**Kick-off: single-seat VR motion ride**

Our event-hire branch wants its own VR ride for fairs, malls and tents: one seat on a six-legged moving platform (a hexapod) that matches the film in the headset. We expect to build about 20 a year in an ordinary metal workshop. It is a middle-priced product: it must look good in public, but it can't carry tooling.

**Ride**
- One rider of up to 100 kg, in short rides back to back through a ten-hour day.
- From mid height, each axis alone: at least ±90 mm in surge, sway and heave, and ±15° in roll, pitch and yaw.
- At least 300 mm/s vertically through mid height.
- Wind in the rider's face, and room for a sponsor's graphics.

**Boarding and place**
- Parked, the deck is at most 550 mm above the floor. The seat cushion is at least 0.95 m up, so that the queue sees the rider.
- People grab what they can: an armrest must take a full 1 kN.
- It stands loose on an uneven floor, in a bay 2.4 m wide.
- With projecting parts off, it rolls through a 1.4 m door.
- At most 290 kg without the rider.

**Safety**
- The public stands beside it. Nobody may reach the moving machinery. Where the deck comes down, leave the gap that ISO 13854 asks for a leg.
- The operator and a second attendant can each stop it. A stop or a mains failure must not drop the rider.

**Connections**
- 230 V single phase from a 32 A socket, at most 4.4 kW.
- Our PC stays outside. It sends poses by USB, and feeds the headset by USB and HDMI.

Road crews will set it up and repair it, so worn parts must come out with hand tools.

# The design

**A low deck that rises 200 mm**

Two demands pull against each other: a deck no higher than 550 mm when parked, and ±90 mm of heave above that. I design for ±100 mm, ±18° in roll and pitch and ±19° in yaw, and set the parked deck at 493 mm.

The obvious legs are six electric cylinders. Parked, a leg has 399 mm between its ball joints; at full heave it would need 575, a stroke of 176 mm for heave alone. Two rod eyes take 106 mm of the closed length. That leaves 117 mm for nut, thrust bearing and drive, and tilting asks for still more stroke. So I use six cranks with fixed rods: throw 117 mm, rod 399 mm. Parked, the crank hangs 65° below level; full heave takes it to about 35° above. The working range is 68° below to 45° above.

The drives stand in mirrored pairs at the three short sides of a hexagonal base. In-line gear and motor would be more efficient, but the shafts of a pair cross only 148 mm behind the gearbox's front face, and the motor with brake and encoder is 160 mm long by itself. A worm gearbox turns the motor along the long side, where there is room.

**What a crank must hold**

The platform is about 97 kg, so with the rider some 1.93 kN hangs on six rods. At mid heave the deck rises 128 mm per radian of crank, which makes 1.93 kN / 6 x 0.128 m = 41 N m each if the load were even. It isn't. Off-centre weight and the cranks themselves bring my estimate to 59 N m level, and 130 N m in the worst pose.

A 4 N m servo on 50:1 at 66% efficiency gives 132 N m, and the gearbox is rated 135. At 1,300 rpm the crank turns 156°/s, so the deck rises at 2.72 rad/s x 128 mm = 348 mm/s. At that motor speed the ratio has little freedom: 40:1 would give 106 N m, and 60:1 only 290 mm/s. From rest the worm is worse, about 40%, but twice the motor's torque still gives 160 N m. A turning worm of this efficiency doesn't lock, so every motor has a spring-applied brake.

**Rods and joints**

The rods are 25 x 3.5 mm S355 tube with bought M20 x 1.5 rod ends, right hand and left hand, so a rod is set to length by turning it. Hardened spacers in each ball give 30° of tilt each way. The lower ball sits on a solid 42CrMo4 stud: at peak torque, and square to the crank, the rod pulls 264 N m / 0.117 m = 2.3 kN, and 19 mm from the ball's centre, on 14 mm diameter, that is about 160 MPa. Upper balls are bolted between cones, their bolts leaning 10° inward and 5° down into the middle of the rod's swing. Keepers and outer cones are wider than the ball, so an eye that wears out stays on.

The crank is 20 mm S355, laser cut, keyed and clamped. Its tail is a cam that trips one of two limit switches 2° past the range. Polyurethane buffers stand 18° further.

**Workshop steel below, bright tube above**

Twenty a year pays for jigs, not for castings. The base is sawn 80 x 40 x 5 box section, and the top frame 40 x 40 x 2, both S235, welded and painted black. Gearbox brackets and stands are laser-cut plate with dowels, so a replaced drive returns to its place.

Most of the metal that the public sees is polished 304: a 3 mm mirror deck inside a tube rim, and a pedestal and cradle of 33.7 mm tube. A taller base would also lift the seat, but it would lift the deck past 550 mm. The pedestal therefore carries the seat, with its cushion at about 1.08 m. Its sides have 4 mm wall, because the front mounting boss passes through a 20 mm hole in them; the cradle has 2 mm. With 1 kN in the middle of an armrest 563 mm long, and no help from its ends, the bending is 141 N m over 1.49 cm³, or 94 MPa.

Two tube arms carry a 24 V fan each, pointed at the rider's head. Two wings bolted to the back hoop hold 3 mm ABS panels for graphics. Arms and wings come off with a few screws; the fans' leads have no plug there, so the fans are unscrewed first and stay with the ride.

**Feet, fingers and the gap under the rim**

A fabric skirt hides the machinery but stops nobody. Inside it stands a 3 mm steel guard, from 34 to 80 mm above the floor, level with the outriggers. Steel up to full height would trap a leg under the falling rim, so above it the guard is a 4 mm EPDM apron, up to 215 mm, which folds. I estimate the rim's lowest point at 296 mm, and the lacing rail hangs 15 to 20 mm lower. ISO 13854 asks for 180 mm: steel up to 115 mm would leave only 161, and this guard leaves 296 - 20 - 80 = 196. The apron overlaps the steel, with holes round the guard's own screws. The cloth is laced to a rail under the rim and to the apron, which keeps it out of the cranks.

Six levelling feet stand at notches in the guard. Wound in, they leave the ride on three 150 kg castors.

**Stops and wiring**

Both stop buttons are hand-held on 5 m leads. On a stop the drives ramp down under power, then the brakes close. From full speed a crank runs 156°/s x (0.02 + 0.18 / 2) s = 17° past its switch, against 18° to the buffer. Rubber pads on three posts catch a deck that tilts past its range.

The servo drives stand in a rack beside the PC. The ride itself has one small cabinet at the rear with a socket for each motor. Each motor has one hybrid cable; fan, earth and headset leads rise to the deck in slack loops clipped at both ends.

**Building and mending it**

Each drive is built on the bench with its crank, sensor, switches and buffers, then hung on two dowels and fixed by four screws. The cabinet follows. The top frame stands on three props while the rods go on, then come guard, deck, pedestal, cradle, wings, arms, seat, wiring and skirt. With the deck propped and skirt and guard off, a rod comes out by one keeper screw and one bolt.

**Against the brief**

- Travel: met as drawn; ±100 mm, ±18° and ±19° yaw, each axis alone. To be worked out again with the longer rods and lower stops.
- Heave speed: met; 348 mm/s at mid height, or 308 with the motors held to 1,150 rpm.
- 100 kg rider: to be tested hot. I estimate 130 of 132 N m, which is thin, and that only holds the load. Acceleration and the gearbox's service factor have to be added before release; if the sum passes the ratings, the drives must grow or the worst poses go.
- All-day duty: to be tested, once the fatigue life of studs and welds is worked out.
- Deck and seat: met; 493 mm and about 1.08 m. It is a tall step, so the crew brings a portable one.
- Armrest: 94 MPa in its tube; welds, bolts and brakes are to be proved by a load test.
- Bay: missed in motion. The ride is 2.07 m over the arms at rest, but full roll swings an arm to about 1.2 m from the middle, before any sway. As it stands, it needs a wider bay or less roll. The arms must become shorter or steeper, until in roll and sway together they clear a barrier inside the 2.4 m; their size has to be worked out, and the wind at the face may suffer.
- Door: met; 1.23 m over the arms' sockets.
- Mass: estimated at 251 kg, to be weighed; the rating stays at 290.
- Supply: to be tested with the rack, which must hold itself to 19 A, 4.4 kW.
- USB, HDMI, two stop buttons and panels for graphics: met.
- Leg gap: not shown over the guard; by estimate 196 mm, less the rubber and cloth that fold under a leg. Rubber bent double takes 8 mm and four layers of cloth 4, which leaves 184. Those 4 mm to spare hang on the estimated 296: the rim's lowest pose has to be worked out with tolerances, and the tilt limited if they are used up. Missed over the studs of the feet, which end at 111 mm just inside the guard: 296 - 20 - 111 = 165 mm, or 153 with the folded rubber and cloth. The studs must end at 84 mm or lower and still leave thread enough for an uneven floor; their length has to be worked out. Missed also over the front park post, whose cap begins 18 mm inside the guard: at full pitch the lacing rail comes down to about 380 mm where the cap is 268 high, which leaves 112. The two rear posts miss it too: at full roll the rail passes only about 150 mm above the outer edge of a cap. The posts must be lower or further in, and their pads placed anew. All three gaps are to be measured on the first ride.
- Reaching the machinery: missed above the steel, and below it, where 34 mm lets a flat hand in. Over the apron only cloth is in a hand's way, and a foot can push the apron in, with the cranks 16 mm behind it on two sides. The ride needs a barrier round it.
- Repair with hand tools: everything is screwed, but skirt and guard come off first; to be tried.
- Stability on loose feet, wind at the face, and stopping on mains failure: to be tested.
- Cost: not costed.

Some weak spots stay open. Several cranks at opposite ends would tilt the rod ends 35°, and their necks touch at 33°. The controller must forbid those poses, and stop the ride when a crank strays from its command. With one crank run on to its buffer, I expect only about 2 mm between rod and metal; tolerances have to be set against that, and the metal cut back if they close it. The stop has less than 1° in hand, so the drives' speed limit must come down: 1,150 rpm, for instance, would stop in 15° and still give 308 mm/s of heave. Crank and rod are nearly in line at full yaw, and wholly so 13 mm above full heave. A jam there could overload a stud, and a crank that runs on past its upper switch can go over that dead centre before its buffer stops it. That one can't stay: the rods must be longer, and the switches and buffers lower, until every crank stops short of it in any pose, yaw included. Their sizes have to be worked out, and may cost the travel that exceeds the brief; at full yaw crank and rod line up at 39° above level, so lower stops alone would end the range 20° before that, at 19°, and leave only about 80 mm of heave above mid height. The upper ball bolts may be tightened to 80 N m and no more, because the 17 mm necks carry the preload.

**Wide arms, tall studs and late buffers**

The model that follows still has all three, the short rods and high switches included, the park posts close behind the apron, and no barrier. Each can hurt somebody, so no ride leaves the workshop for a fair until all five are put right.

design.py (build123d, millimetres) builds the pieces and their assembly, and ends with product, the parts list, where each made piece names the folder of its shop programs. Its other words: bodies: what moves as one, the first standing still; joins: how the copies of a body hold; joints: a tree, each at 0 in the pose drawn; stops: copies that meet at the end of a range; loops: pins that close a linkage; couples: gears, screws, belts and cables; cables: drawn only; order: each copy with the way it comes from, and how far; show: about six seconds of the product at work; slings: cloth or cord fast to two bodies; carries: the load of its use; yearly: how many are made in a year; spec: the ratings, loads, sizes and flows of such a product; drives: what moves each axis; tools: tool points with their payload; unit: two parts of one bought reducer or screw. Part 1 of 5:

FILE: design.py
"""Single-seat VR ride on a six-crank hexapod. The rider faces -y; the origin is on the floor under the middle of the legs."""
import functools
import math
from dataclasses import dataclass

from build123d import *


# ---------------------------------------------------------------- legs
SHAFT_OUT, SHAFT_ASIDE, SHAFT_Z = 268, 300, 186  # a gearbox's middle: out from the centre, along its side, up
CRANK_R, CRANK_REST, PARKED = 117, -65, 100  # throw; angle from level as drawn, with the deck parked for boarding so far below mid heave
CRANK_TRAVEL, SWITCH_PAST, STOP_ROOM = (-3, 110), 2, 18  # from there: what the controller uses; on to where a limit switch trips; and on from that to a buffer
CRANK_T, CRANK_HUB, CRANK_TIP, CRANK_TAIL, CRANK_SLIT, CLAMP_AT, CRANK_LEAD, CRANK_BLEND = 20, 27, 15, 58, 2, 27, 0.6, 6
CAM_FROM, CAM_NOSE, CAM_LIFT = 42, 4, 2.6  # the crank's tail is the cam of the limit switches
CAM_LAND, CAM_TRIP = STOP_ROOM / 2, 2  # degrees: half the land that holds a switch open up to the buffer; and how far before the land it trips
BUFFER_D, BUFFER_H, BUFFER_SLEEVE, BUFFER_AT = 25, 16, 12, 100  # they meet the crank's flanks so far from the shaft
ROD_L, ROD_D, ROD_WALL, ROD_GAP, ROD_THREAD, TOMMY_D = 399, 25, 3.5, 53, 32, 6  # ball to ball; the tube begins ROD_GAP from a ball
TOP_OUT, TOP_Z, STUD_SPLAY, STUD_DIP = 384, 410, 10, 5  # upper ball joints; a pair of bolts leans together and down, into the middle of the rods' swing
ROD_END_D, ROD_END_TH, ROD_END_PITCH, ROD_END_B, ROD_END_C = 20, 20, 1.5, 25, 18  # rod end ISO 12240-4 K: bore, thread, pitch, width of ball and eye
ROD_END_HEAD, ROD_END_BALL, ROD_END_H, ROD_END_TL = 50, 34.93, 78, 47  # diameter of eye and ball; from the ball to the stud's end, and its thread
BALL_W, BALL_BORE, BALL_NECK, BALL_TILT, JAM_NUT_H = 38, 14, 17, 30, 10  # over its pair of misalignment spacers, which carry the sphere on; their necks meet the race at 33 degrees
STUD_NOSE, STUD_CONE, STUD_FLATS, STUD_TAP = 15, 25, 24, 18  # a ball stud's tip and the end of its cone, from the ball's centre
STUD_OUT, STUD_TAIL, STUD_RELIEF = 37, 19, (13, 3)  # its shoulder, and the M16 behind it
CONE_D, CONE_TOP, CONE_HOLE, CONE_SINK = 36, 29, 14.1, 22  # an upper ball is bolted between two cones, which end at STUD_OUT; the bolt's head is sunk to CONE_TOP; it is tightened to 80 N m and no more, which the necks bear
KEEPER_D, KEEPER_FROM, KEEPER_TO, KEEPER_RIM, KEEPER_BORE = 38, 15.5, 30, 0.8, 9  # larger than the ball: it is the eye's safety washer
BOX_FACE, BOX_SPIGOT, BOX_END, BOX_BOLTS, BOX_WORM, BOX_FLANGE = 53, 80, 56, 95, 63, 95  # worm gearbox size 063
BOX_L, BOX_W, BOX_ROUND, BOX_BARREL, BOX_BOSS, BOX_THREAD = 144, 84, 136, 78, 110, 14  # a round body on the worm's barrel: the rod swings past it
MOTOR_W, MOTOR_L, BRAKE_L, ENCODER_L, ENCODER_D = 80, 105, 35, 20, 60  # servo motor with a square flange
MOTOR_PILOT, MOTOR_SHAFT, MOTOR_SHAFT_L, MOTOR_KEY = 70, 19, 35, 6
RATIO, MOTOR_NM, MOTOR_RPM, EFFICIENCY, OVERLOAD = 50, 4, 1300, 0.66, 2  # the drives hold the motors to this speed and overload
SHAFT_D, SHAFT_FIT, SHAFT_COLLAR, SHAFT_TAIL, HUB_D, CRANK_FROM = 25, 0.02, 42, 62, 35, 65  # HUB_D: under the crank
SHAFT_END = CRANK_FROM + CRANK_T - 0.5  # short of the crank's face, so that the end washer clamps
KEY_HUB, WHEEL_KEY, CRANK_KEY = 3.3, (8, 7, 4, 80), (10, 8, 5, 20)  # DIN 6885: width, height, depth in the shaft, length
WHEEL_KEY_AT, CRANK_KEY_AT = 8, SHAFT_END - CRANK_KEY[3] / 2  # the crank's has square ends; it bears 125 MPa at rated torque, if the clamp takes none
CLIP_T, CLIP_GROOVE, CLIP_W = 1.2, 23.9, 1.3  # DIN 471 25
PLUG_D, PLUG_IN, PLUG_HOLE, PLUG_HEAD, PLUG_OUT, MAGNET_D, MAGNET_H, MAGNET_SEAT = 10, 10, 12, 12, 3, 6, 3, 6.1
SENSOR_L, SENSOR_W, SENSOR_SCREWS, SENSOR_AT, PCB_T = 34, 24, [(-12, -8), (11, 8)], 14.8, 1.6  # SENSOR_AT: from the gearbox's face
CUP_D, CUP_H, CUP_WALL, CUP_FLANGE, CUP_FLANGE_T, LIMITER_D, LIMITER_H = 52, 25, 2.5, 88, 7.8, 11, 8
SWITCH_T, SWITCH_HOLES, SWITCH_CURL, CURL_R = 10.3, [(-11.1, 5.15), (11.1, -5.15)], (12.9, 14.8), 2.4  # V3 microswitch: it trips at 1.7 of its lever's 3 mm
SETTER, SETTER_T, SETTER_SCREW, SETTER_PLAY = [(-28, -10), (16, -10), (16, 10), (-28, 10)], 5, (-21, 0), 1.5  # the plate that it is set by
WASHER_D, WASHER_T, END_THREAD, LUG_HOLE, SLIP = 42, 3, 20, 14.2, 0.04  # SLIP: play of a spigot in a reamed or ground bore
BALL_OUT = CRANK_FROM + CRANK_T + STUD_OUT
CRANK_STOPS = [end + sense * (SWITCH_PAST + STOP_ROOM) for end, sense in zip(CRANK_TRAVEL, (-1, 1))]

# ---------------------------------------------------------------- base and top frame
BASE_W, BASE_H, BASE_WALL, BASE_R, BASE_Z = 80, 40, 5, 7.5, 40
STAND_T, STAND_W, STAND_Y = 12, 140, (-152, -104)  # a drive hangs on its two dowels and is screwed to it; y from its shaft
DRIVE_SCREWS, DOWELS, DOWEL_D, DOWEL_L = [(-52, -118), (-20, -137), (18, -118), (52, -137)], [(-54, -141), (54, -116)], 8, 20  # a key reaches the screws beside the parked crank
BASE_TOP, BASE_FACE, BASE_SHORT = BASE_Z + BASE_H, SHAFT_OUT + BOX_FACE - STAND_T, 460
BASE_LONG, BASE_CROSS = BASE_FACE - BASE_W / 2, {"rear": 45, "middle": -100, "front": -250}
OUTRIGGER_W, OUTRIGGER_T, OUTRIGGER_ASIDE, FOOT_IN = 80, 20, 160, {"long": 40, "short": 15}  # FOOT_IN: from an outrigger's end, on a long and a short beam
FOOT_D, FOOT_H, FOOT_STUD, FOOT_SOLE, FOOT_NUT = 60, 31, 80, 3, 6  # the feet wind in 23 from where they stand, and are then 20 above the wheels' underside
BRACKET_T, BRACKET_HOLE, BRACKET_CORNER = 10, 46, 6
BRACKET = [(46, -88), (46, 40), (34, 116), (0, 116), (-62, 82), (-84, -30), (-84, -60)]  # above its foot; it is cut back on the rod's side, +x, and carries the switches on the other
PILOT_D, PILOT_DEEP, BOX_SCREW_SUNK = BOX_SPIGOT + 0.1, 3.5, 2
CASTOR_AT, CASTOR_H, CASTOR_WHEEL, CASTOR_W, CASTOR_STEM, CASTOR_PLATE, CASTOR_PLATE_T = 355, 67, 50, 30, 25, 325, 10  # in the base's corners
POST_AT, POST_TOP, POST_SECTION = 470, 254, (40, 40, 4, 6)  # on each short beam
CAP_SLOPE, CAP_W, CAP_T, CAP_ENDS, PADS, PAD_H = 18, 50, 15, (-27, 140), (50, 116), 20  # the cap rises inward; its pads catch a deck that tilts past its range
SHIELD_Z, SHIELD_T, SHIELD_GAP, SHIELD_SCREW = (34, 80), 3, 1, 25  # the guard round the cranks, level with the outriggers; SHIELD_SCREW: from an outrigger's middle
BASE_SIDES, SHIELD_OFF, SHIELD_BENDS = (-90, -30, 30, 90), (518, 433, 534, 502), (145, 170, 210)  # which way each of its sides faces, and how far out it stands: front, long side, rear corner, rear
APRON_Z, APRON_T, APRON_SCREW_Z, APRON_HEAD, APRON_FLANGE = (58, 215), 4, 70, 13, (11.8, 1)  # rubber, which folds under a limb: the steel ends 196 below the lowest lacing rail, and ISO 13854 asks for 180; APRON_HEAD: holes round the guard's screws
APRON_ASIDE = {-90: (65,), -30: (-225, -5, 215), 30: (-65, 135), 90: (-95, -20)}  # the apron's own screws along each side, clear of the outriggers
SHIELD_NOTCH = (70, 58)  # width, and its top above the floor, to reach a foot
WELD_PLAY = 0.2  # of a boss in its drilled hole
P_CLIP, P_CLIP_UP, P_CLIP_ASIDE, P_CLIP_T, BASE_CLIP_X, BEAM_CLIP_Y, BASE_EARTH_X = 9, 6.8, 13.5, 1.8, 130, 50, 80  # cable clips at both ends of the slack loops
TOP_W, TOP_WALL, TOP_R, TOP_LONG, TOP_SHORT = 40, 2, 4, 320, 450
LUG_W, LUG_T, LUG_LEDGE, LUG_EAR, LUG_GRIP, LUG_SEAT = 116, 20, 8, 22, 12, (37, 32)  # the beam lies on its ledge; a bolt grips between the slanted seats of its cone and its nut
LUG_BACK = TOP_LONG + TOP_W / 2 - LUG_LEDGE
TOP_CROSS, TOP_MIDDLE, STUB_L, STUBS, STUB_SCREW = -250, -135, 70, (-165, 0, 165, 290), 55
CRUSH_D, CRUSH_WALL = 18, 2.5  # tubes through the seat beams; the pedestal's bolts float 1.5 in them
LONG_SCREWS, SHORT_SCREWS, CROSS_SCREWS, MIDDLE_SCREWS = (-300, -165, 0, 165, 300), (-95, 95), (-76, 76), (-130, 0, 130)

# ---------------------------------------------------------------- connection cabinet on the rear outriggers
CAB_W, CAB_FRONT, CAB_REAR, CAB_H, CAB_T, CAB_FLANGE, CAB_FOOT, FLANGE_CORNER, CAB_SCREW = 228, 316, 400, 110, 2, 16, 26, 6, (131, 22)  # it stands between the rear rods' sweeps, and leaves room inside the guard for the rack's plugs and their leads' bends
CAB_REAR_H, LID_LIP, LID_CORNER = 90, 28, 4  # the rear wall is low enough to pass the brake's punch, and the lid's lip laps over it
CAB_FLOOR, CHASSIS_W, CAB_LEDGE = BASE_TOP + CAB_T, CAB_W - 2 * CAB_T - 2, 64
LID_SCREW, CLINCH_HOLE = (103, 26), 5.4
LANE, LOW_ROW, HIGH_ROW, GROMMET_ROW = 38, 106, 142, 166  # each motor's cable enters by a gland in front, in line with its socket behind
MOTOR_LANES = [(LANE, HIGH_ROW), (-LANE, HIGH_ROW), (-LANE, LOW_ROW), (0, HIGH_ROW), (0, LOW_ROW), (LANE, LOW_ROW)]
RACK_SOCKET, USB_SOCKET, FLOOR_GLANDS = (2 * LANE, HIGH_ROW), (-2 * LANE, HIGH_ROW), [(-2 * LANE, LOW_ROW), (2 * LANE, LOW_ROW)]  # the glands: remote, second stop
GROMMETS = [(20, GROMMET_ROW), (-20, GROMMET_ROW)]
BOARD_L, BOARD_W, BOARD_HOLES, STANDOFF = 190, 72, [(x, y) for x in (-90, 0, 90) for y in (-31, 31)], 8  # the controller board hangs under the lid
SENSOR_PLUGS, LIMIT_PLUGS = [[(x + math.copysign(shift, x), -30) for x in (12, -12, -36, -60, 60, 36)] for shift in (0, 12)]  # on it, leg by leg
RACK_PLUG, REMOTE_PLUG, STOP_PLUG, FAN_PLUGS, USB_PLUG = (70, 30), (-62, 30), (46, 30), [(88, -14), (88, -2)], (-76, -2)
EARTH_AT, EARTH_UP, EARTH_T = (98, 385), 10, 0.8  # on the chassis; on a joint lug, above its studs
EARTH_STUDS = [EARTH_AT, *[(s * LANE / 2, EARTH_AT[1]) for s in (1, -1)]]  # one for each earth lead in the cabinet: the rack's, the base's and the top frame's
REMOTE_AT, STOP_AT, DATA_PLUG_AT, VIDEO_PLUG_AT = (-160, 1100), (60, 1100), (225, 820, 4), (265, 820, 5.5)  # both stops are hand-held, on 5 m leads that are drawn short

# ---------------------------------------------------------------- deck and skirt
TUBE_D, TUBE_WALL, NOTCH_PLAY = 33.7, 2, 0.3
RIM_Z, RIM_FRONT, RIM_FRONT_X, RIM_SIDE_Y, RIM_REAR, RIM_ANGLE, RIM_BEND = 490, 524, 180, 96, 396, 35, 100
DECK_T, DECK_GROMMET, DECK_GROMMET_D = 3, (205, 250), 32  # the headset's plugs pass the grommet
DECK_Z = RIM_Z + DECK_T
SKIRT_T, SKIRT_BEND, SKIRT_STEP, SKIRT_FOLD = 1, 150, 10, 22  # degrees and half width of a soft fold, at most; loose creases, and the seams' allowances inside, are not drawn
SEAM_AT, SEAM_W, SEAM_DEEP = 75, 2, 0.25  # an upright row of stitches on each long side
SKIRT_GAP, FLAP_W, FLAP_BEND, FLAP_DOWN, FLAP_TAB = 8, 50, 10, 1.2, (24, 3)
LACING_D, LACING_WALL, LACING_IN, LACING_GAP = 16, 1.5, 10, 6  # the lacing rail stands off the rim, so that the lace passes round it; the cloth lies on its side corners
SPACER_W, SPACER_T, SPACER_PITCH = 10, 5, 220
LACE_HOLE, LACE_DOWN, LACE_PITCH, LACE_STITCH = 6, 12, 110, 20  # for flat laces 5 wide, wound round the rails and over the apron's edge; laces and eyelets are not drawn
# The bag's outline at each edge of a band: height, share of the rim's outline and of the apron's, swell all round, and shift to the rear
SKIRT = {"rim": (473, 1, 0, -0.5, 0), "shoulder": (328, 0.45, 0.1, 247, 4), "waist": (182, 0.25, 0.35, 246, 14), "belly": (100, 0.25, 0.4, 220, 10), "hem": (30, 0, 0.85, 92, 0),
         "apron": (APRON_Z[1], 0, 1, 1.05, 0)}
LEAD_HOLE, LEAD_AT, LEAD_Z = 8, 170, 440

# ---------------------------------------------------------------- pedestal, cradle and seat
PED_X, PED_LIFT, PED_H, PED_BENDS, PED_WALL = 250, 4, 377, (110, 70), 4
PED_LOW = DECK_Z + PED_LIFT + TUBE_D / 2
PED_HIGH = PED_LOW + PED_H
PED_FRONT, PED_REAR, PED_LEG = (-56, -160), (340, 265), (-32, -138)  # y at the bottom and at the top
PED_RUNGS, PED_BOLTS = (194, 160), (0, 280)  # a bolt under each upright, so that the rails don't carry the tower in bending
CAP_BALL, CAP_AT, CAP_SPIGOT = 40, 19, 20
BUSH_D, BUSH_WALL, BUSH_SHIFT = 14, 2.5, 1.6  # welded through a tube wherever a screw crosses it; beside a saddle it is set back
BOSS_D, PED_FOOT_D, PED_FOOT_H, PED_THREAD = 20, 25, 40, 17  # the front boss passes both walls of its rail; the rear foot is saddled under the bend
CRADLE_Z, CRADLE_TILT, CRADLE_FRONT, CRADLE_BEND = PED_HIGH + TUBE_D, 16, -228, 100  # the bender needs a straight between the two bends
RAIL_REAR, ARMREST_REAR, ARMREST_H = 190, 394, 256  # heights in the side's own plane
STRUT_Y, MID_H, CRADLE_CROSS = (160, 335), 128, (-138, 160)
GRIP_Y, BALL, BALL_WALL, STEM_D, STEM_H = -88, 60, 1.5, 25, 84
BACK_LEAN, BACK_H, BACK_BEND = 18, 592, 160
SEAT_X, SEAT_BOLTS, SEAT_Z, SEAT_SHELL = 230, (-88, 112), 1080, 4
MOUNT_T, MOUNT_OUT, MOUNT_L, MOUNT_WAIST, MOUNT_EAR, MOUNT_CORNER, MOUNT_BOLTS = 4, 266, 232, 1010, 16, 12, (-88, -48, 72, 112)
MOUNT_Y, MOUNT_TAIL, MOUNT_TONGUE, MOUNT_ROOT = sum(SEAT_BOLTS) / 2, (264, 952), 55, 964  # the bracket's tail carries the belt's anchor, behind and below the hips; its root is rounded above the bend
BELT_Y, BELT_Z, BELT_LEAN, BELT_TOP, BELT_W, BELT_T, BELT_BOLT = 246, 969, 35, 298, 48, 1.5, 11.11  # anchors 7/16-20 UNF; BELT_TOP: along the belt from there
SEAT_HIP, HIP_R, PAN_RISE, SEAT_FRONT = (252, 974), 110, 8, -160  # where the bucket's pan and back meet, y and z; the back leans as the hoop does
SEAT_ROUND, SEAT_PAD, SEAT_DISH, SEAT_INSIDE = 55, 38, 65, 194  # the shell's corners; the padding's depth, its corners and its half width
# The bolster is one roll round the bucket's edge. Its middle, from the crown to a front end: x, y and z of each corner, and the bend there
BOLSTER_D, BOLSTER_CROWN = 56, (450, 1677)
BOLSTER = [(82, 450, 1677, 82), (130, 402, 1560, 80), (270, 320, 1468, 60), (217, 286, 1348, 110), (217, 128, 1182, 170), (220, -128, 1142, 70), (226, -170, 1076, 32), (204, -174, 1044, 0)]
THIGH_PAD, LIP_PAD = ([(-174, 1078), (30, 1024), (30, 1084), (-162, 1152)], 190, 26), ([(-184, 1030), (-110, 1030), (-110, 1068), (-184, 1080)], 178, 14)  # side, half width, rounding
HEAD_PAD, HEAD_PAD_T, HARNESS_SLOT = 626, 52, [(20, 1498), (88, 1498), (72, 1562), (20, 1570)]  # the pad behind the head begins so far up the back
HEADSET, HEADSET_AT, STRAP_LOOP = (176, 92, 92), (338, 1606), [(144, 58), (144, 88), (114, 121), (90, 127)]
TOP_STRAP, TOP_STRAP_W, VISOR, VISOR_T = [(6, 49), (18, 49), (100, 101), (125, 101), (140.5, 82), (140.5, 62), (127.5, 26)], 25, (144, 84, 64), 1.5  # the visor's raised panel: width above and below, height
PIPING_D, PIPING_AT = 4, {"outer": 80, "inner": -25}  # the seams along both sides of the bolster, in degrees round it from its crest

# ---------------------------------------------------------------- arms and wings
ARM_Y, ARM_W, ARM_L, ARM_LEAN, ARM_RAKE, ARM_BENDS, ARM_RUNG = -88, 229, 886, 31, 15, (80, 64), 297  # its rung, its rings and its top lie parallel to the rim
SOCKET_H, SOCKET_SPIGOT, SOCKET_D, SOCKET_SCREW = 40, 50, 29.4, 25
GUARD_D, GUARD_WALL, GUARD_OUT, GUARD_BEND, GUARD_SLANT, GUARDS = 25, 1.5, 75, 62, 12, (660, 798)  # each ring is a left and a right bow
FAN_AT, FAN_D, FAN_T, FAN_PIVOT, FAN_THREAD = 742, 182, 108, (ARM_W - TUBE_D) / 2, 18
BAR_ARM, BAR_STRUT, SLEEVE_D, SLEEVE_BORE, SLEEVE_L, SLEEVE_FROM, KNOB_AT = 616, 88, 50, 33, 310, 66, 400  # the last two from the strut
BAR_PLUG, BAR_NOSE, BAR_SPIGOT, BAR_CONE = 30, 24, 15, (21, 26)
WING_D, WING_WALL, WING_BEND, WING_ROOT, WING_TIP = 30, 1.5, 50, (468, 62), [(672, 402), (682, 250)]
ROOT_NOSE, ROOT_TO, ROOT_SPIGOT, ROOT_SCREW, ROOT_THREAD = 10, 32, 12, 22, 13  # the plug in each leg, from the hoop's axis; its screw crosses its axis ROOT_SCREW out
PANEL_T, PANEL_GAP = 3, 1.5
TAB_W, TAB_T, TAB_HOLE, TAB_END, WING_TABS = 24, 5, 42, 10, (92, 80, 30)  # tabs: along the top, tip and bottom edges

UP, ACROSS, BACK = Vector(0, 0, 1), Vector(1, 0, 0), Vector(0, 1, 0)
LOW, HIGH = (Align.CENTER, Align.CENTER, Align.MIN), (Align.CENTER, Align.CENTER, Align.MAX)


def sin(degrees):
    return math.sin(math.radians(degrees))


def cos(degrees):
    return math.cos(math.radians(degrees))


def tan(degrees):
    return math.tan(math.radians(degrees))


def along(point, way):
    """A place whose z points that way."""
    return Location(Plane(Vector(point), z_dir=Vector(way)))


def other(v):
    """The same point or direction on the rider's other side."""
    return Vector(-Vector(v).X, Vector(v).Y, Vector(v).Z)


def both(point, way):
    return [along(point, way), along(other(point), other(way))]


def pair(plane):
    """A piece's place at +x, and at -x, where it is turned over."""
    return [Location(plane), Location(Plane(other(plane.origin), other(plane.x_dir), -other(plane.z_dir)))]


def frame(origin, x, y):
    """A plane along x, with its y as near to the given one as can be."""
    return Plane(Vector(origin), Vector(x).normalized(), Vector(x).cross(Vector(y)).normalized())


def point(place, *xyz):
    return (place * Pos(*xyz)).position


def way(place, *xyz):
    return point(place, *xyz) - place.position


def turned(*outline):
    """A piece turned about z from its (radius, z) outline."""
    with BuildPart() as part:
        with BuildSketch(Plane.XZ):
            Polygon(*outline, align=None)
        revolve(axis=Axis.Z)
    return part.part


def ring(bore, outside, thick):
    with BuildPart() as part:
        Cylinder(outside / 2, thick, align=LOW)
        Hole(bore / 2)
    return part.part


def plate(outline, thick, holes=(), corner=0):
    """Flat plate about z = 0; holes are (x, y, d)."""
    with BuildPart() as part:
        with BuildSketch() as flat:
            Polygon(*outline, align=None)
            if corner:
                fillet(flat.vertices(), corner)
            for x, y, d in holes:
                with Locations((x, y)):
                    Circle(d / 2, mode=Mode.SUBTRACT)
        extrude(amount=thick / 2, both=True)
    return part.part


def folded(corners, thick, side, plane, half, radii=()):
    """Sheet folded through the corners of one of its faces, to inner radii of one thickness if none are given; side: +1 if the metal lies to the left."""
    points = [Vector(c) for c in corners]
    runs = [(b - a).normalized() for a, b in zip(points, points[1:])]
    normals = [Vector(-r.Y, r.X) * side for r in runs]
    far = [p + (a + b) * (thick / (1 + a.dot(b))) for p, a, b in zip(points, [normals[0], *normals], [*normals, normals[-1]])]
    with BuildSketch() as section:
        Polygon(*(points + far[::-1])[::side], align=None)
        for k, (a, b) in enumerate(zip(runs, runs[1:]), 1):
            inner = radii[k - 1] if radii else thick
            for corner, radius in zip((far[k], points[k])[::1 if a.cross(b).Z * side > 0 else -1], (inner, inner + thick)):
                fillet(section.vertices().sort_by_distance(corner)[0], radius)
    return extrude(plane * section.sketch, amount=half, both=True)


# ================================================================ box sections
@dataclass
class Beam:
    """Box section along x about its middle. Holes (x, d) go down through both walls; taps (x, size) and the pilots of the deck's screws go through the top one."""
    length: float
    mitres: tuple = (0, 0)
    holes: tuple = ()
    section: tuple = (BASE_W, BASE_H, BASE_WALL, BASE_R)
    taps: tuple = ()
    pilots: tuple = ()


def beam_part(b):
    w, h, wall, r = b.section
    with BuildPart() as beam:
        with BuildSketch(Plane.YZ):
            RectangleRounded(w, h, r)
            RectangleRounded(w - 2 * wall, h - 2 * wall, r - wall, mode=Mode.SUBTRACT)
        extrude(amount=b.length / 2 + w, both=True)
        for end, mitre in zip((-1, 1), b.mitres):
            split(bisect_by=Plane((end * b.length / 2, 0, 0), z_dir=(-end * cos(mitre), end * sin(mitre), 0)))
        for holes, deep in ((b.holes, h), (b.taps, h / 2), ([(x, PILOT) for x in b.pilots], h / 2)):
            for x, d in holes:
                with Locations((x, 0, h / 2)):
                    Cylinder(d / 2, deep, align=HIGH, mode=Mode.SUBTRACT)
    return beam.part


def side_of(own, neighbour):
    """Length of a hexagon's side that lies own from the centre, between two that lie neighbour from it."""
    return 2 * (neighbour - own / 2) / cos(30)


TOP_SECTION, PILOT = (TOP_W, TOP_W, TOP_WALL, TOP_R), 3.8
BASE_INSIDE, TOP_INSIDE = BASE_LONG - BASE_W / 2, TOP_LONG - TOP_W / 2
SEAT_BEAM_FROM = 2 * (PED_X * cos(30) - TOP_INSIDE)
SEAT_BEAM_MID = (SEAT_BEAM_FROM + TOP_INSIDE) / 2
BEAMS = {
    "Base long beam": Beam(side_of(BASE_LONG, BASE_SHORT), (-30, 30)),
    "Base short beam": Beam(side_of(BASE_SHORT, BASE_LONG), (-30, 30)),
    "Base rear beam": Beam(side_of(-BASE_CROSS["rear"], BASE_INSIDE), (-30, 30), taps=[(-BASE_CLIP_X, 5), (BASE_CLIP_X, 5), (BASE_EARTH_X, 4)]),
    "Base middle beam": Beam(side_of(-BASE_CROSS["middle"], BASE_INSIDE), (-30, 30)),
    "Base front beam": Beam(side_of(-BASE_CROSS["front"], BASE_INSIDE), (-30, 30)),
    "Park post": Beam(POST_TOP - BASE_TOP, (0, CAP_SLOPE), section=POST_SECTION),
    "Top long beam": Beam(side_of(TOP_LONG, TOP_SHORT), (-30, 30), section=TOP_SECTION, pilots=LONG_SCREWS),
    "Top short beam": Beam(side_of(TOP_SHORT, TOP_LONG), (-30, 30), section=TOP_SECTION, pilots=SHORT_SCREWS),
    "Top front beam": Beam(side_of(-TOP_CROSS, TOP_INSIDE), (-30, 30), section=TOP_SECTION, pilots=CROSS_SCREWS),
    "Top middle beam": Beam(2 * PED_X - TOP_W, section=TOP_SECTION, pilots=MIDDLE_SCREWS),
    "Seat beam": Beam(TOP_INSIDE - SEAT_BEAM_FROM, (-60, 0), [(y - SEAT_BEAM_MID, CRUSH_D + WELD_PLAY) for y in PED_BOLTS] + [(BEAM_CLIP_Y - SEAT_BEAM_MID, PILOT)], TOP_SECTION),
    "Deck stub": Beam(STUB_L, section=TOP_SECTION, pilots=[STUB_SCREW - STUB_L / 2]),
}


# ================================================================ round tubes
@dataclass
class Tube:
    """Round tube through corners, with a bend radius at each inner one. It is drawn in its plane's coordinates.
    Notches: (point, direction, diameter) of the tube that it sits on. Holes: (point, direction, d, through both walls)."""
    plane: Plane
    corners: list
    radii: tuple = ()
    notches: tuple = ()
    holes: tuple = ()
    d: float = TUBE_D
    wall: float = TUBE_WALL

    def own(self, p, direction=None):
        at = self.plane.to_local_coords(Vector(p))
        return at if direction is None else (at, self.plane.to_local_coords(Vector(p) + Vector(direction).normalized()) - at)

    def bends(self):
        """Start, middle, end, angle and radius of each bend."""
        points, found = [self.own(p) for p in self.corners], []
        for a, b, c, r in zip(points, points[1:], points[2:], self.radii):
            come, go = (b - a).normalized(), (c - b).normalized()
            angle = come.get_angle(go)
            reach = r * tan(angle / 2)
            found.append((b - come * reach, b + (go - come).normalized() * (r / cos(angle / 2) - r), b + go * reach, angle, r))
        return found


def tube_part(t):
    start, end = t.own(t.corners[0]), t.own(t.corners[-1])
    with BuildPart() as tube:
        with BuildLine() as path:
            at = start
            for a, middle, b, _, _ in t.bends():
                if (a - at).length > 0.01:
                    Line(at, a)
                ThreePointArc(a if (a - at).length > 0.01 else at, middle, b)
                at = b
            Line(at, end)
        with BuildSketch(Plane(start, x_dir=(0, 0, 1), z_dir=t.own(t.corners[1]) - start)):
            Circle(t.d / 2)
            Circle(t.d / 2 - t.wall, mode=Mode.SUBTRACT)
        sweep(path=path.wire())
        for p, direction, d in t.notches:
            with Locations(along(*t.own(p, direction))):
                Cylinder((d + NOTCH_PLAY) / 2, 3 * TUBE_D, mode=Mode.SUBTRACT)
        for p, direction, d, through in t.holes:
            with Locations(along(*t.own(p, direction))):
                Cylinder(d / 2, 1.4 * t.d if through else 0.7 * t.d, align=Align.CENTER if through else LOW, mode=Mode.SUBTRACT)
    return tube.part


def short_of(d, host=TUBE_D):
    """How far from its host's axis a notched tube ends, so that the notch has no knife edge."""
    return max(7, math.sqrt(max(host ** 2 - d ** 2, 0)) / 2 - 1.5)


def rung(a, b, hosts_a, hosts_b, d=TUBE_D, wall=TUBE_WALL, holes=(), ease=(0, 0)):
    """A straight tube between points on two other tubes' axes, notched to the hosts' directions. Ease: room for a host's bend."""
    run = (Vector(b) - Vector(a)).normalized()
    a, b = Vector(a) + run * ease[0], Vector(b) - run * ease[1]
    notches = [(p, h, TUBE_D) for p, hosts in ((a, hosts_a), (b, hosts_b)) for h in hosts]
    ends = [a + run * short_of(d) * bool(hosts_a), b - run * short_of(d) * bool(hosts_b)]
    return Tube(frame(a, run, notches[0][1]), ends, (), notches, holes, d, wall)


def stem():
    """Stands on a tube along y, and carries a ball."""
    top = STEM_H - math.sqrt((BALL / 2) ** 2 - (STEM_D / 2 - TUBE_WALL) ** 2)
    return rung((0, 0, 0), (top, 0, 0), [BACK], [], STEM_D)


# The rim, and the skirt under it
RIM_SIDE_X = RIM_FRONT_X + (RIM_FRONT + RIM_SIDE_Y) * tan(RIM_ANGLE)
RIM = [(RIM_FRONT_X, -RIM_FRONT), (RIM_SIDE_X, RIM_SIDE_Y), (RIM_SIDE_X - (RIM_REAR - RIM_SIDE_Y) * tan(RIM_ANGLE), RIM_REAR)]
SIDES = (-90, -RIM_ANGLE, RIM_ANGLE, 90)  # which way each side of the deck faces
RIM_OFF = [x * cos(a) + y * sin(a) for (x, y), a in zip([RIM[0], *RIM], SIDES)]
RIM_WAY, RIM_NORMAL = Vector(sin(RIM_ANGLE), cos(RIM_ANGLE)), Vector(cos(RIM_ANGLE), -sin(RIM_ANGLE))


def outward(facing):
    return Vector(cos(facing), sin(facing))


def meeting(a, b, p, q, z=0):
    """Where two sides meet that face a and b, and lie p and q from the centre."""
    return Vector((p * sin(b) - q * sin(a)) / sin(b - a), (q * cos(a) - p * cos(b)) / sin(b - a), z)


def half_outline(facings, offsets, z=0):
    """Front middle, corners and rear middle of the outline whose sides face those ways and lie so far from the centre."""
    return [Vector(0, -offsets[0], z), *[meeting(*corner, z) for corner in zip(facings, facings[1:], offsets, offsets[1:])], Vector(0, offsets[-1], z)]


def outline(offsets):
    corners = half_outline(SIDES, offsets)[1:-1]
    return [(c.X, c.Y) for c in corners] + [(-c.X, c.Y) for c in corners[::-1]]


def stations(facings, offsets, z, bends, pitch):
    """Evenly spaced along each flat of an outline at +x, front to rear: the way that the flat faces, and the point."""
    corners, reach, found = half_outline(facings, offsets, z), [0, *[bend * tan((b - a) / 2) for a, b, bend in zip(facings, facings[1:], bends)], 0], []
    for facing, a, b, first, last in zip(facings, corners, corners[1:], reach, reach[1:]):
        free = (b - a).length - first - last
        count = math.ceil(free / pitch)
        found += [(facing, a + (b - a).normalized() * (first + free * (k + 0.5) / count)) for k in range(count)]
    return found


LACING_OFF, LACING_BENDS, LACING_APART = [o - LACING_IN for o in RIM_OFF], [SKIRT_BEND - LACING_D / 2] * 3, (TUBE_D + LACING_D) / 2 + LACING_GAP
LACING_Z = RIM_Z - math.sqrt(LACING_APART ** 2 - LACING_IN ** 2)

# The pedestal's side
PED_LEG_WAY = Vector(0, PED_LEG[1] - PED_LEG[0], PED_H)
PED_SIDE = [(PED_X, PED_FRONT[0], PED_LOW), (PED_X, PED_REAR[0], PED_LOW), (PED_X, PED_REAR[1], PED_HIGH), (PED_X, PED_FRONT[1], PED_HIGH)]
PED_RUNG_AT = [(PED_LEG[0], PED_LOW), (PED_LEG[1], PED_HIGH), (PED_RUNGS[0], PED_LOW), (PED_RUNGS[1], PED_HIGH)]

# The cradle's side leans out: x runs back, y up the side
SIDE = frame((PED_X, 0, CRADLE_Z), BACK, (sin(CRADLE_TILT), 0, cos(CRADLE_TILT)))


def on_side(y, h):
    return SIDE.from_local_coords((y, h, 0))


def armrest(y):
    return on_side(y, ARMREST_H)


STRUT_FOOT, ELBOW = on_side(STRUT_Y[0], 0), armrest(STRUT_Y[1])
STRUT_WAY = (ELBOW - STRUT_FOOT).normalized()
BEND_INTO = CRADLE_FRONT + CRADLE_BEND - CRADLE_CROSS[0]  # the front cross tube meets the side a little way into its bend
BEND_ANGLE = math.degrees(math.asin(BEND_INTO / CRADLE_BEND))
CROSS_FRONT, CROSS_WAY = on_side(CRADLE_CROSS[0], CRADLE_BEND * (1 - cos(BEND_ANGLE))), BACK * cos(BEND_ANGLE) - SIDE.y_dir * sin(BEND_ANGLE)
BUSH_HOLE = BUSH_D + WELD_PLAY
CRADLE_BOLTS = [((PED_X, y, CRADLE_Z), UP, BUSH_HOLE, True) for y in MOUNT_BOLTS]

# The back hoop and the wings lie in one plane that leans back: x runs across, y up
BACK_PLANE = frame((0, ELBOW.Y, ELBOW.Z), ACROSS, (0, sin(BACK_LEAN), cos(BACK_LEAN)))
BACK_TAPER = math.degrees(math.atan2(ELBOW.X, BACK_H - BACK_BEND) - math.asin(BACK_BEND / math.hypot(ELBOW.X, BACK_H - BACK_BEND)))
BACK_WAY, BACK_OUT = Vector(-sin(BACK_TAPER), cos(BACK_TAPER)), Vector(cos(BACK_TAPER), sin(BACK_TAPER))


def on_back(p):
    return BACK_PLANE.from_local_coords(Vector(p))


def hoop_at(h):
    return Vector(ELBOW.X - h * tan(BACK_TAPER), h)


HOOP_WAY = on_back(BACK_WAY) - BACK_PLANE.origin
WING = [hoop_at(WING_ROOT[0]), Vector(WING_TIP[0]), Vector(WING_TIP[1]), hoop_at(WING_ROOT[1])]
WING_EDGES = [(b - a).normalized() for a, b in zip(WING, WING[1:])]
WING_LEGS = {"Upper wing plug": (WING[0], WING_EDGES[0]), "Lower wing plug": (WING[3], -WING_EDGES[2])}
WING_BOLTS = [p + BACK_WAY * ROOT_SCREW * leg.dot(BACK_WAY) / leg.dot(BACK_OUT) for p, leg in WING_LEGS.values()]
TAB_FEET = [(a + edge * far, Vector(edge.Y, -edge.X)) for a, edge, far in zip((WING[0], WING[1], WING[3]), WING_EDGES, (WING_TABS[0], WING_TABS[1], -WING_TABS[2] - TUBE_D))]

# An arm: y runs up its legs from the middle between its feet, z faces the rider
ARM_UP = RIM_NORMAL * sin(ARM_LEAN) + UP * cos(ARM_LEAN)
ARM = frame((RIM_FRONT_X + (ARM_Y + RIM_FRONT) * tan(RIM_ANGLE), ARM_Y, RIM_Z), ARM_UP * sin(ARM_RAKE) - RIM_WAY * cos(ARM_RAKE), ARM_UP)


def on_arm(x, y, z=0):
    """x is forward."""
    return ARM.from_local_coords((x, y, z))


def arm_foot(leg):
    return on_arm(leg * ARM_W / 2, -leg * ARM_W / 2 * tan(ARM_RAKE))


GUARD_HALF = ARM_W / 2 / cos(ARM_RAKE)


BAR_FROM, BAR_TO = STRUT_FOOT + STRUT_WAY * BAR_STRUT, on_arm(-ARM_W / 2, BAR_ARM)
BAR_WAY = (BAR_TO - BAR_FROM).normalized()
ARM_SCREWS = [(arm_foot(leg) + ARM.y_dir * (SOCKET_H + SOCKET_SCREW), ARM.x_dir * leg) for leg in (1, -1)]
FAN_SCREWS = [(on_arm(leg * ARM_W / 2, FAN_AT), ARM.x_dir * leg) for leg in (1, -1)]


def cross_tube(p, *hosts, ease=0):
    return rung(p, other(p), hosts, [other(h) for h in hosts], ease=(ease, ease))


TUBES = {
    "Lacing rail": Tube(Plane.XY.offset(LACING_Z), half_outline(SIDES, LACING_OFF, LACING_Z), LACING_BENDS, d=LACING_D, wall=LACING_WALL),
    "Rim half": Tube(Plane.XY.offset(RIM_Z), half_outline(SIDES, RIM_OFF, RIM_Z), [RIM_BEND] * 3),
    "Pedestal side": Tube(frame(PED_SIDE[0], BACK, UP), PED_SIDE, PED_BENDS, wall=PED_WALL,
                          holes=[((PED_X, PED_BOLTS[0], PED_LOW), -UP, BOSS_D + WELD_PLAY, True)] + [((PED_X, y, PED_HIGH), UP, BUSH_HOLE, True) for y in MOUNT_BOLTS]),
    "Pedestal leg": rung((PED_X, PED_LEG[0], PED_LOW), (PED_X, PED_LEG[1], PED_HIGH), [BACK], [BACK]),
    "Front rung": cross_tube(Vector(PED_X, *PED_RUNG_AT[0]), BACK, PED_LEG_WAY),
    "Rear rung": cross_tube(Vector(PED_X, *PED_RUNG_AT[2]), BACK),
    "Cradle side": Tube(SIDE, [on_side(RAIL_REAR, 0), on_side(CRADLE_FRONT, 0), armrest(CRADLE_FRONT), armrest(ARMREST_REAR)], [CRADLE_BEND] * 2, holes=CRADLE_BOLTS),
    "Cradle strut": rung(STRUT_FOOT, ELBOW, [BACK], [BACK], holes=[(BAR_FROM, BAR_WAY, BUSH_HOLE, True)]),
    "Mid rail": rung(on_side(CRADLE_FRONT, MID_H), STRUT_FOOT + (ELBOW - STRUT_FOOT) * (MID_H / ARMREST_H), [SIDE.y_dir], [STRUT_WAY]),
    "Cradle front tube": cross_tube(CROSS_FRONT, CROSS_WAY, ease=0.4),
    "Cradle rear tube": cross_tube(on_side(CRADLE_CROSS[1], 0), BACK, STRUT_WAY),
    "Elbow tube": cross_tube(armrest(ARMREST_REAR - TUBE_D / 2 - 2), BACK),
    "Back hoop": Tube(BACK_PLANE, [on_back(p) for p in (hoop_at(8), hoop_at(ELBOW.X / tan(BACK_TAPER)), other(hoop_at(8)))], [BACK_BEND],
                      [(ELBOW, BACK, TUBE_D), (other(ELBOW), BACK, TUBE_D)],
                      [(on_back(flip(p)), on_back(flip(BACK_OUT)) - BACK_PLANE.origin, BUSH_HOLE, True) for p in WING_BOLTS for flip in (Vector, other)]),
    "Ball stem": stem(),
    "Arm": Tube(ARM, [arm_foot(1) + ARM.y_dir * SOCKET_H, arm_foot(1) + ARM.y_dir * ARM_L, arm_foot(-1) + ARM.y_dir * ARM_L, arm_foot(-1) + ARM.y_dir * SOCKET_H], ARM_BENDS,
                holes=[(p, out, 6.6, False) for p, out in ARM_SCREWS] + [(p, out, BUSH_HOLE, True) for p, out in FAN_SCREWS]),
    "Arm rung": rung(arm_foot(1) + ARM.y_dir * ARM_RUNG, arm_foot(-1) + ARM.y_dir * ARM_RUNG, [ARM.y_dir], [ARM.y_dir]),
    "Fan guard": Tube(Plane.XY, [(s * (GUARD_HALF - y * tan(GUARD_SLANT)), y) for s, y in ((1, short_of(GUARD_D)), (1, GUARD_OUT), (-1, GUARD_OUT), (-1, short_of(GUARD_D)))], [GUARD_BEND] * 2,
                      [((s * GUARD_HALF, 0), (-sin(ARM_RAKE), 0, -cos(ARM_RAKE)), TUBE_D) for s in (1, -1)], d=GUARD_D, wall=GUARD_WALL),
    "Side bar": rung(BAR_FROM + BAR_WAY * BAR_PLUG, BAR_TO, [], [ARM.y_dir]),
    "Wing frame": Tube(BACK_PLANE, [on_back(p) for p in (WING[0] + WING_EDGES[0] * ROOT_TO, WING[1], WING[2], WING[3] - WING_EDGES[2] * ROOT_TO)], [WING_BEND] * 2, d=WING_D, wall=WING_WALL),
}


# ================================================================ base
def make_base_long_beam():
    return beam_part(BEAMS["Base long beam"])


def make_base_short_beam():
    return beam_part(BEAMS["Base short beam"])


def make_base_rear_beam():
    return beam_part(BEAMS["Base rear beam"])


def make_base_middle_beam():
    return beam_part(BEAMS["Base middle beam"])


def make_base_front_beam():
    return beam_part(BEAMS["Base front beam"])


def make_park_post():
    return beam_part(BEAMS["Park post"])


def make_post_cap():
    """x runs up its slope from the post's axis."""
    low, high = CAP_ENDS
    return plate([(low, -CAP_W / 2), (high, -CAP_W / 2), (high, CAP_W / 2), (low, CAP_W / 2)], CAP_T, [(x, 0, 8) for x in PADS], 5)


def make_castor_plate():
    """Fills a corner of the base; x runs outward from the base's centre."""
    half = [(r, side_of(r, BASE_INSIDE) / 2) for r in (CASTOR_PLATE, BASE_SHORT - BASE_W / 2)]
    return plate([(x, -y) for x, y in half] + half[::-1], CASTOR_PLATE_T, [(CASTOR_AT, 0, 13)])


def make_drive_stand():
    low, high = STAND_Y
    holes = [(x, y, 10) for x, y in DRIVE_SCREWS] + [(x, y, DOWEL_D) for x, y in DOWELS]
    return plate([(-STAND_W / 2, low), (STAND_W / 2, low), (STAND_W / 2, high), (-STAND_W / 2, high)], STAND_T, holes, 6)


APRON_OFF, APRON_BENDS = [o + SHIELD_T for o in SHIELD_OFF], [r + SHIELD_T for r in SHIELD_BENDS]  # the apron's inner face
OUTRIGGER_Z = BASE_TOP - OUTRIGGER_T / 2


@dataclass
class Outrigger:
    """Thick plate from a beam of the base out to the guard, at +x: which way the beam's face looks, how far out it lies."""
    facing: float
    face: float
    aside: float
    foot: bool = True

    @property
    def plane(self):
        return Plane(Rot(0, 0, self.facing) * Pos(self.face, self.aside, OUTRIGGER_Z))

    def end(self, y):
        """Where it meets the guard."""
        return Vector(SHIELD_OFF[BASE_SIDES.index(self.facing)] - self.face, y)

    @property
    def foot_at(self):
        return self.end(0) - Vector(FOOT_IN["long" if self.face == BASE_FACE else "short"], 0)

    @property
    def screws(self):
        return [along(self.end(s * SHIELD_SCREW), ACROSS) for s in (1, -1)]


OUTRIGGERS = {"Outrigger": Outrigger(90, BASE_FACE, -OUTRIGGER_ASIDE), "Side outrigger": Outrigger(-30, BASE_FACE, -OUTRIGGER_ASIDE),
              "Corner outrigger": Outrigger(30, BASE_SHORT + BASE_W / 2, 0), "Front outrigger": Outrigger(-90, BASE_SHORT + BASE_W / 2, 0, False)}
CAB_MID, CAB_D = (CAB_FRONT + CAB_REAR) / 2, CAB_REAR - CAB_FRONT
CAB_SCREWS = [(s * CAB_SCREW[0], CAB_MID + k * CAB_SCREW[1]) for s in (1, -1) for k in (1, -1)]
SHIELD_THREAD = 11


def outrigger_taps(name):
    """x, y and size: for its foot, and behind for the cabinet."""
    arm = OUTRIGGERS[name]
    return [(arm.foot_at.X, 0, 12)] * arm.foot + [(y - BASE_FACE, OUTRIGGER_ASIDE - x, 6) for x, y in CAB_SCREWS if x > 0 and name == "Outrigger"]


def outrigger_outline(name):
    return [(0, -OUTRIGGER_W / 2), *[tuple(OUTRIGGERS[name].end(s * OUTRIGGER_W / 2))[:2] for s in (-1, 1)], (0, OUTRIGGER_W / 2)]


def outrigger(name):
    blank = plate(outrigger_outline(name), OUTRIGGER_T, outrigger_taps(name))
    with BuildPart() as arm:
        add(blank)
        with Locations(*OUTRIGGERS[name].screws):
            Hole(6 / 2, SHIELD_THREAD)
            Hole(5 / 2, SHIELD_THREAD + 3)
    return arm.part


def make_outrigger():
    return outrigger("Outrigger")


def make_side_outrigger():
    return outrigger("Side outrigger")


def make_corner_outrigger():
    return outrigger("Corner outrigger")


def make_front_outrigger():
    return outrigger("Front outrigger")


@dataclass
class Wall:
    """Half of an upright wall round the base, at +x: its inner face, its lower and upper edge, and the inner radii of its corners.
    Holes and taps are (facing, point, d); notches in the lower edge are (facing, point, width, top)."""
    offsets: list
    edges: tuple
    thick: float
    bends: list
    holes: list
    taps: list = ()
    notches: list = ()

    @property
    def line(self):
        return [p + ACROSS * SHIELD_GAP / 2 * (p.X == 0) for p in half_outline(BASE_SIDES, self.offsets)]


GUARD_SCREWS = [(arm.facing, p) for arm in OUTRIGGERS.values() for at in arm.screws for p in [arm.plane.from_local_coords(at.position)] if p.X > 0]
APRON_SCREWS = [(facing, outward(facing) * off + UP.cross(outward(facing)) * y + UP * APRON_SCREW_Z) for facing, off in zip(BASE_SIDES, APRON_OFF) for y in APRON_ASIDE[facing]]
APRON_LACING = stations(BASE_SIDES, APRON_OFF, APRON_Z[1] - LACE_DOWN, APRON_BENDS, LACE_PITCH)

WALLS = {
    "Crank guard": Wall(SHIELD_OFF, SHIELD_Z, SHIELD_T, SHIELD_BENDS,
                        [(facing, p, 7) for facing, p in GUARD_SCREWS],
                        [(facing, p, 5) for facing, p in APRON_SCREWS],
                        [(arm.facing, arm.plane.from_local_coords(arm.end(0)), *SHIELD_NOTCH) for arm in OUTRIGGERS.values() if arm.foot]),
    "Guard apron": Wall(APRON_OFF, APRON_Z, APRON_T, APRON_BENDS, [(facing, p, d) for places, d in ((APRON_SCREWS, 5.5), (APRON_LACING, LACE_HOLE), (GUARD_SCREWS, APRON_HEAD)) for facing, p in places])}


def wall_part(w):
    low, high = w.edges
    body = folded([tuple(p)[:2] for p in w.line], w.thick, -1, Plane.XY.offset((low + high) / 2), (high - low) / 2, w.bends)
    with BuildPart() as wall:
        add(body)
        for facing, p, d in (*w.holes, *w.taps):
            with Locations(along(p, outward(facing))):
                Cylinder(d / 2, 4 * w.thick, mode=Mode.SUBTRACT)
        for facing, p, width, top in w.notches:
            with Locations(Pos(p.X, p.Y) * Rot(0, 0, facing)):
                Box(4 * w.thick, width, top, align=LOW, mode=Mode.SUBTRACT)
    return wall.part


def make_crank_guard_left():
    """Half of the low steel wall round the cranks; above it a foot meets only the apron."""
    return wall_part(WALLS["Crank guard"])


def make_crank_guard_right():
    return mirror(make_crank_guard_left(), Plane.YZ)


def make_guard_apron_left():
    """Rubber sheet on the guard; it keeps the skirt out of the cranks."""
    return wall_part(WALLS["Guard apron"])


def make_guard_apron_right():
    return mirror(make_guard_apron_left(), Plane.YZ)


# ================================================================ legs
def switch_places():
    """The two limit switches on a bracket. The crank's tail comes from their hinges' side, and its ramp has just met a lever at each end of its travel."""
    places = []
    for end, sense in zip(CRANK_TRAVEL, (-1, 1)):
        angle = CRANK_REST + 180 + end + sense * (SWITCH_PAST + CAM_TRIP + CAM_LAND)
        out = Vector(cos(angle), sin(angle))
        places.append(Location(frame(out * (CRANK_TAIL + CURL_R - CAM_LIFT), UP.cross(out) * sense, -out)) * Pos(-SWITCH_CURL[0], -SWITCH_CURL[1]))
    return places


BUFFERS = [point(Rot(0, 0, CRANK_REST + stop), BUFFER_AT, sense * (CRANK_TIP + BUFFER_D / 2)) for stop, sense in zip(CRANK_STOPS, (-1, 1))]
SETTER_TAPS, BUFFER_TAPS = [[(p.X, p.Y) for p in places] for places in ([point(at, *SETTER_SCREW) for at in switch_places()], BUFFERS)]
BOX_HOLES = [(BOX_BOLTS / 2 * cos(a), BOX_BOLTS / 2 * sin(a)) for a in (45, 135, 225, 315)]
SUNK_HEAD = 2.24  # ISO 10642, in diameters
BRACKET_SINKS = [(BOX_HOLES, 9, SUNK_HEAD * 8 + 2 * BOX_SCREW_SUNK), (DRIVE_SCREWS, 11, SUNK_HEAD * 10)]


def bracket_sketch():
    with BuildSketch() as flat:
        Polygon(*[(STAND_W / 2, y) for y in STAND_Y], *BRACKET, *[(-STAND_W / 2, y) for y in STAND_Y[::-1]], align=None)
        fillet(flat.vertices(), BRACKET_CORNER)
        Circle(BRACKET_HOLE / 2, mode=Mode.SUBTRACT)
    return flat.sketch


def make_gearbox_bracket():
    """z = 0 lies on the gearbox's face, and x runs to the motor."""
    with BuildPart() as bracket:
        extrude(bracket_sketch(), amount=BRACKET_T)
        Cylinder(PILOT_D / 2, PILOT_DEEP, align=LOW, mode=Mode.SUBTRACT)  # pilot for the gearbox's spigot
        for places, d, sink in BRACKET_SINKS:
            with Locations(*[(x, y, BRACKET_T) for x, y in places]):
                CounterSinkHole(d / 2, sink / 2, counter_sink_angle=90)
        for places, d in ((SETTER_TAPS, 5), (BUFFER_TAPS, 8), (DOWELS, DOWEL_D + 0.1)):
            with Locations(*places):
                Hole(d / 2)
    return bracket.part


def make_gearbox_bracket_mirrored():
    return mirror(make_gearbox_bracket(), Plane.YZ)


def make_switch_plate():
    with BuildPart() as setter:
        with BuildSketch() as flat:
            Polygon(*SETTER, align=None)
            fillet(flat.vertices(), 3)
            with Locations(SETTER_SCREW):
                SlotCenterToCenter(2 * SETTER_PLAY, 5.5, rotation=90, mode=Mode.SUBTRACT)
        extrude(amount=SETTER_T / 2, both=True)
        with Locations(*SWITCH_HOLES):
            Hole(3 / 2)
    return setter.part


KEYWAYS = [(SHAFT_D / 2 - WHEEL_KEY[2], WHEEL_KEY[0], WHEEL_KEY_AT, WHEEL_KEY[3]),  # floor, width, middle, length; the crank's runs out at both ends of its key
           (HUB_D / 2 - CRANK_KEY[2], CRANK_KEY[0], CRANK_KEY_AT, CRANK_KEY[3] + CRANK_KEY[0])]


def make_crank_shaft():
    r, seat, groove = (SHAFT_D - SHAFT_FIT) / 2, (HUB_D - SHAFT_FIT) / 2, -BOX_END - CLIP_W
    with BuildPart() as shaft:
        with BuildSketch(Plane.XZ):
            Polygon((0, -SHAFT_TAIL), (r - 1, -SHAFT_TAIL), (r, 1 - SHAFT_TAIL), (r, groove), (CLIP_GROOVE / 2, groove), (CLIP_GROOVE / 2, -BOX_END), (r, -BOX_END), (r, BOX_END),
                    (SHAFT_COLLAR / 2, BOX_END), (SHAFT_COLLAR / 2, CRANK_FROM), (seat, CRANK_FROM), (seat, SHAFT_END - 1), (seat - 1, SHAFT_END), (0, SHAFT_END), align=None)
        revolve(axis=Axis.Z)
        for floor, width, middle, length in KEYWAYS:
            with BuildSketch(Plane.YZ.offset(floor)):
                with Locations((0, middle)):
                    SlotOverall(length, width, rotation=90)
            extrude(amount=SHAFT_COLLAR / 2, mode=Mode.SUBTRACT)
        with Locations((0, 0, SHAFT_END)):
            Hole(8 / 2, END_THREAD)
            Hole(6.8 / 2, END_THREAD + 4)
        with Locations((0, 0, -SHAFT_TAIL)):
            Cylinder(PLUG_D / 2, PLUG_HOLE, align=LOW, mode=Mode.SUBTRACT)
    return shaft.part


def crank_sketch():
    """The arm is no wider than its tip, so that the rod can lean in beside it."""
    x, y = -CRANK_TAIL * cos(CAM_LAND), CRANK_TAIL * sin(CAM_LAND)
    with BuildSketch() as flat:
        with BuildLine():
            Polyline((x, y), (-CAM_FROM, CRANK_HUB), (0, CRANK_HUB))
            ThreePointArc((0, CRANK_HUB), (CRANK_HUB, 0), (0, -CRANK_HUB))
            Polyline((0, -CRANK_HUB), (-CAM_FROM, -CRANK_HUB), (x, -y))
            ThreePointArc((x, -y), (-CRANK_TAIL, 0), (x, y))
        make_face()
        fillet(flat.vertices().group_by(Axis.X)[0], CAM_NOSE)
        with Locations((CRANK_R / 2, 0)):
            SlotCenterToCenter(CRANK_R, 2 * CRANK_TIP)
        fillet(flat.vertices().filter_by_position(Axis.X, CRANK_TIP, CRANK_HUB), CRANK_BLEND)
    return flat.sketch


def make_crank():
    with BuildPart() as crank:
        extrude(crank_sketch(), amount=CRANK_T / 2, both=True)
        Hole(HUB_D / 2)
        chamfer([e for e in crank.edges().filter_by(GeomType.CIRCLE) if abs(e.radius - HUB_D / 2) < 0.01], CRANK_LEAD)
        Box(HUB_D / 2 + KEY_HUB, CRANK_KEY[0], CRANK_T, align=(Align.MIN, Align.CENTER, Align.CENTER), mode=Mode.SUBTRACT)  # keyway
        Box(CRANK_TAIL + 1, CRANK_SLIT, CRANK_T, align=(Align.MAX, Align.CENTER, Align.CENTER), mode=Mode.SUBTRACT)  # clamp slit
        with Locations((CRANK_R, 0)):
            Hole(16 / 2)
        with Locations(along((-CLAMP_AT, 0, 0), -BACK)):  # the screw's head lies on the side away from the rod
            Hole(10 / 2)
            Cylinder(11 / 2, CRANK_HUB, align=LOW, mode=Mode.SUBTRACT)
    return crank.part


def make_end_washer():
    return ring(8.4, WASHER_D, WASHER_T)


def make_push_rod():
    with BuildPart() as rod:
        Cylinder(ROD_D / 2, ROD_L - 2 * ROD_GAP, align=LOW)
        chamfer(rod.edges().filter_by(GeomType.CIRCLE), 0.5)
        Hole(ROD_D / 2 - ROD_WALL)
        with Locations((0, 0, ROD_THREAD / 2), (0, 0, ROD_L - 2 * ROD_GAP - ROD_THREAD / 2)):
            Cylinder(ROD_END_TH / 2, ROD_THREAD, mode=Mode.SUBTRACT)  # M20 x 1.5, right hand below and left hand above
        with Locations(along((0, 0, ROD_L / 2 - ROD_GAP), ACROSS)):
            Hole(TOMMY_D / 2)  # for a tommy bar
    return rod.part


STUD_R, STUD_CORNERS = (BALL_BORE - SLIP) / 2, STUD_FLATS / 2 / cos(30)
BALL_SEAT = [(STUD_R, BALL_W / 2), (BALL_NECK / 2, BALL_W / 2)]  # the shoulders on both sides of the ball are no wider than its necks


def make_crank_stud():
    """Solid pin through a rod end's ball, whose centre is z = 0. Under the greatest standing load it bears 100 MPa at the ball's shoulder.
    The hexagon's shoulder takes the M16 thread's preload."""
    shoulder, end, (relief, wide) = STUD_OUT, STUD_OUT + STUD_TAIL, STUD_RELIEF
    root = [(relief / 2, shoulder), (relief / 2, shoulder + wide), (8, shoulder + wide)]
    blank = turned((0, -STUD_NOSE), (STUD_R - 0.6, -STUD_NOSE), (STUD_R, 0.6 - STUD_NOSE), *BALL_SEAT, (STUD_CORNERS + 0.2, STUD_CONE),
                   (STUD_CORNERS + 0.2, shoulder), *root, (8, end - 1.5), (6.5, end), (0, end))
    with BuildPart() as stud:
        add(blank)
        with BuildSketch():
            RegularPolygon(STUD_CORNERS, 6)
        extrude(amount=end, both=True, mode=Mode.INTERSECT)
        with Locations(along((0, 0, -STUD_NOSE), -UP)):
            Hole(8 / 2, STUD_TAP)
            Hole(6.8 / 2, STUD_TAP + 2)
    return stud.part


def make_ball_cone():
    """Stands an upper ball off its lug, or lies under the bolt's head, where it holds an eye that has left its ball. z = 0 is the ball's centre."""
    return turned((CONE_HOLE / 2, BALL_W / 2), BALL_SEAT[1], (CONE_D / 2, CONE_TOP), (CONE_D / 2, STUD_OUT), (CONE_SINK / 2, STUD_OUT), (CONE_SINK / 2, CONE_TOP), (CONE_HOLE / 2, CONE_TOP))


def make_ball_keeper():
    """Clamps the ball against the stud's shoulder, and holds an eye that has left its ball; the eye tilts along its cone. z = 0 is the ball's centre."""
    blank = turned((0, KEEPER_FROM), (STUD_R - 0.4, KEEPER_FROM), (STUD_R, KEEPER_FROM + 0.4), *BALL_SEAT, (KEEPER_D / 2, KEEPER_TO - KEEPER_RIM), (KEEPER_D / 2, KEEPER_TO), (0, KEEPER_TO))
    with BuildPart() as keeper:
        add(blank)
        with Locations((0, 0, KEEPER_TO)):
            CounterSinkHole(KEEPER_BORE / 2, SUNK_HEAD * 8 / 2, counter_sink_angle=90)
    return keeper.part
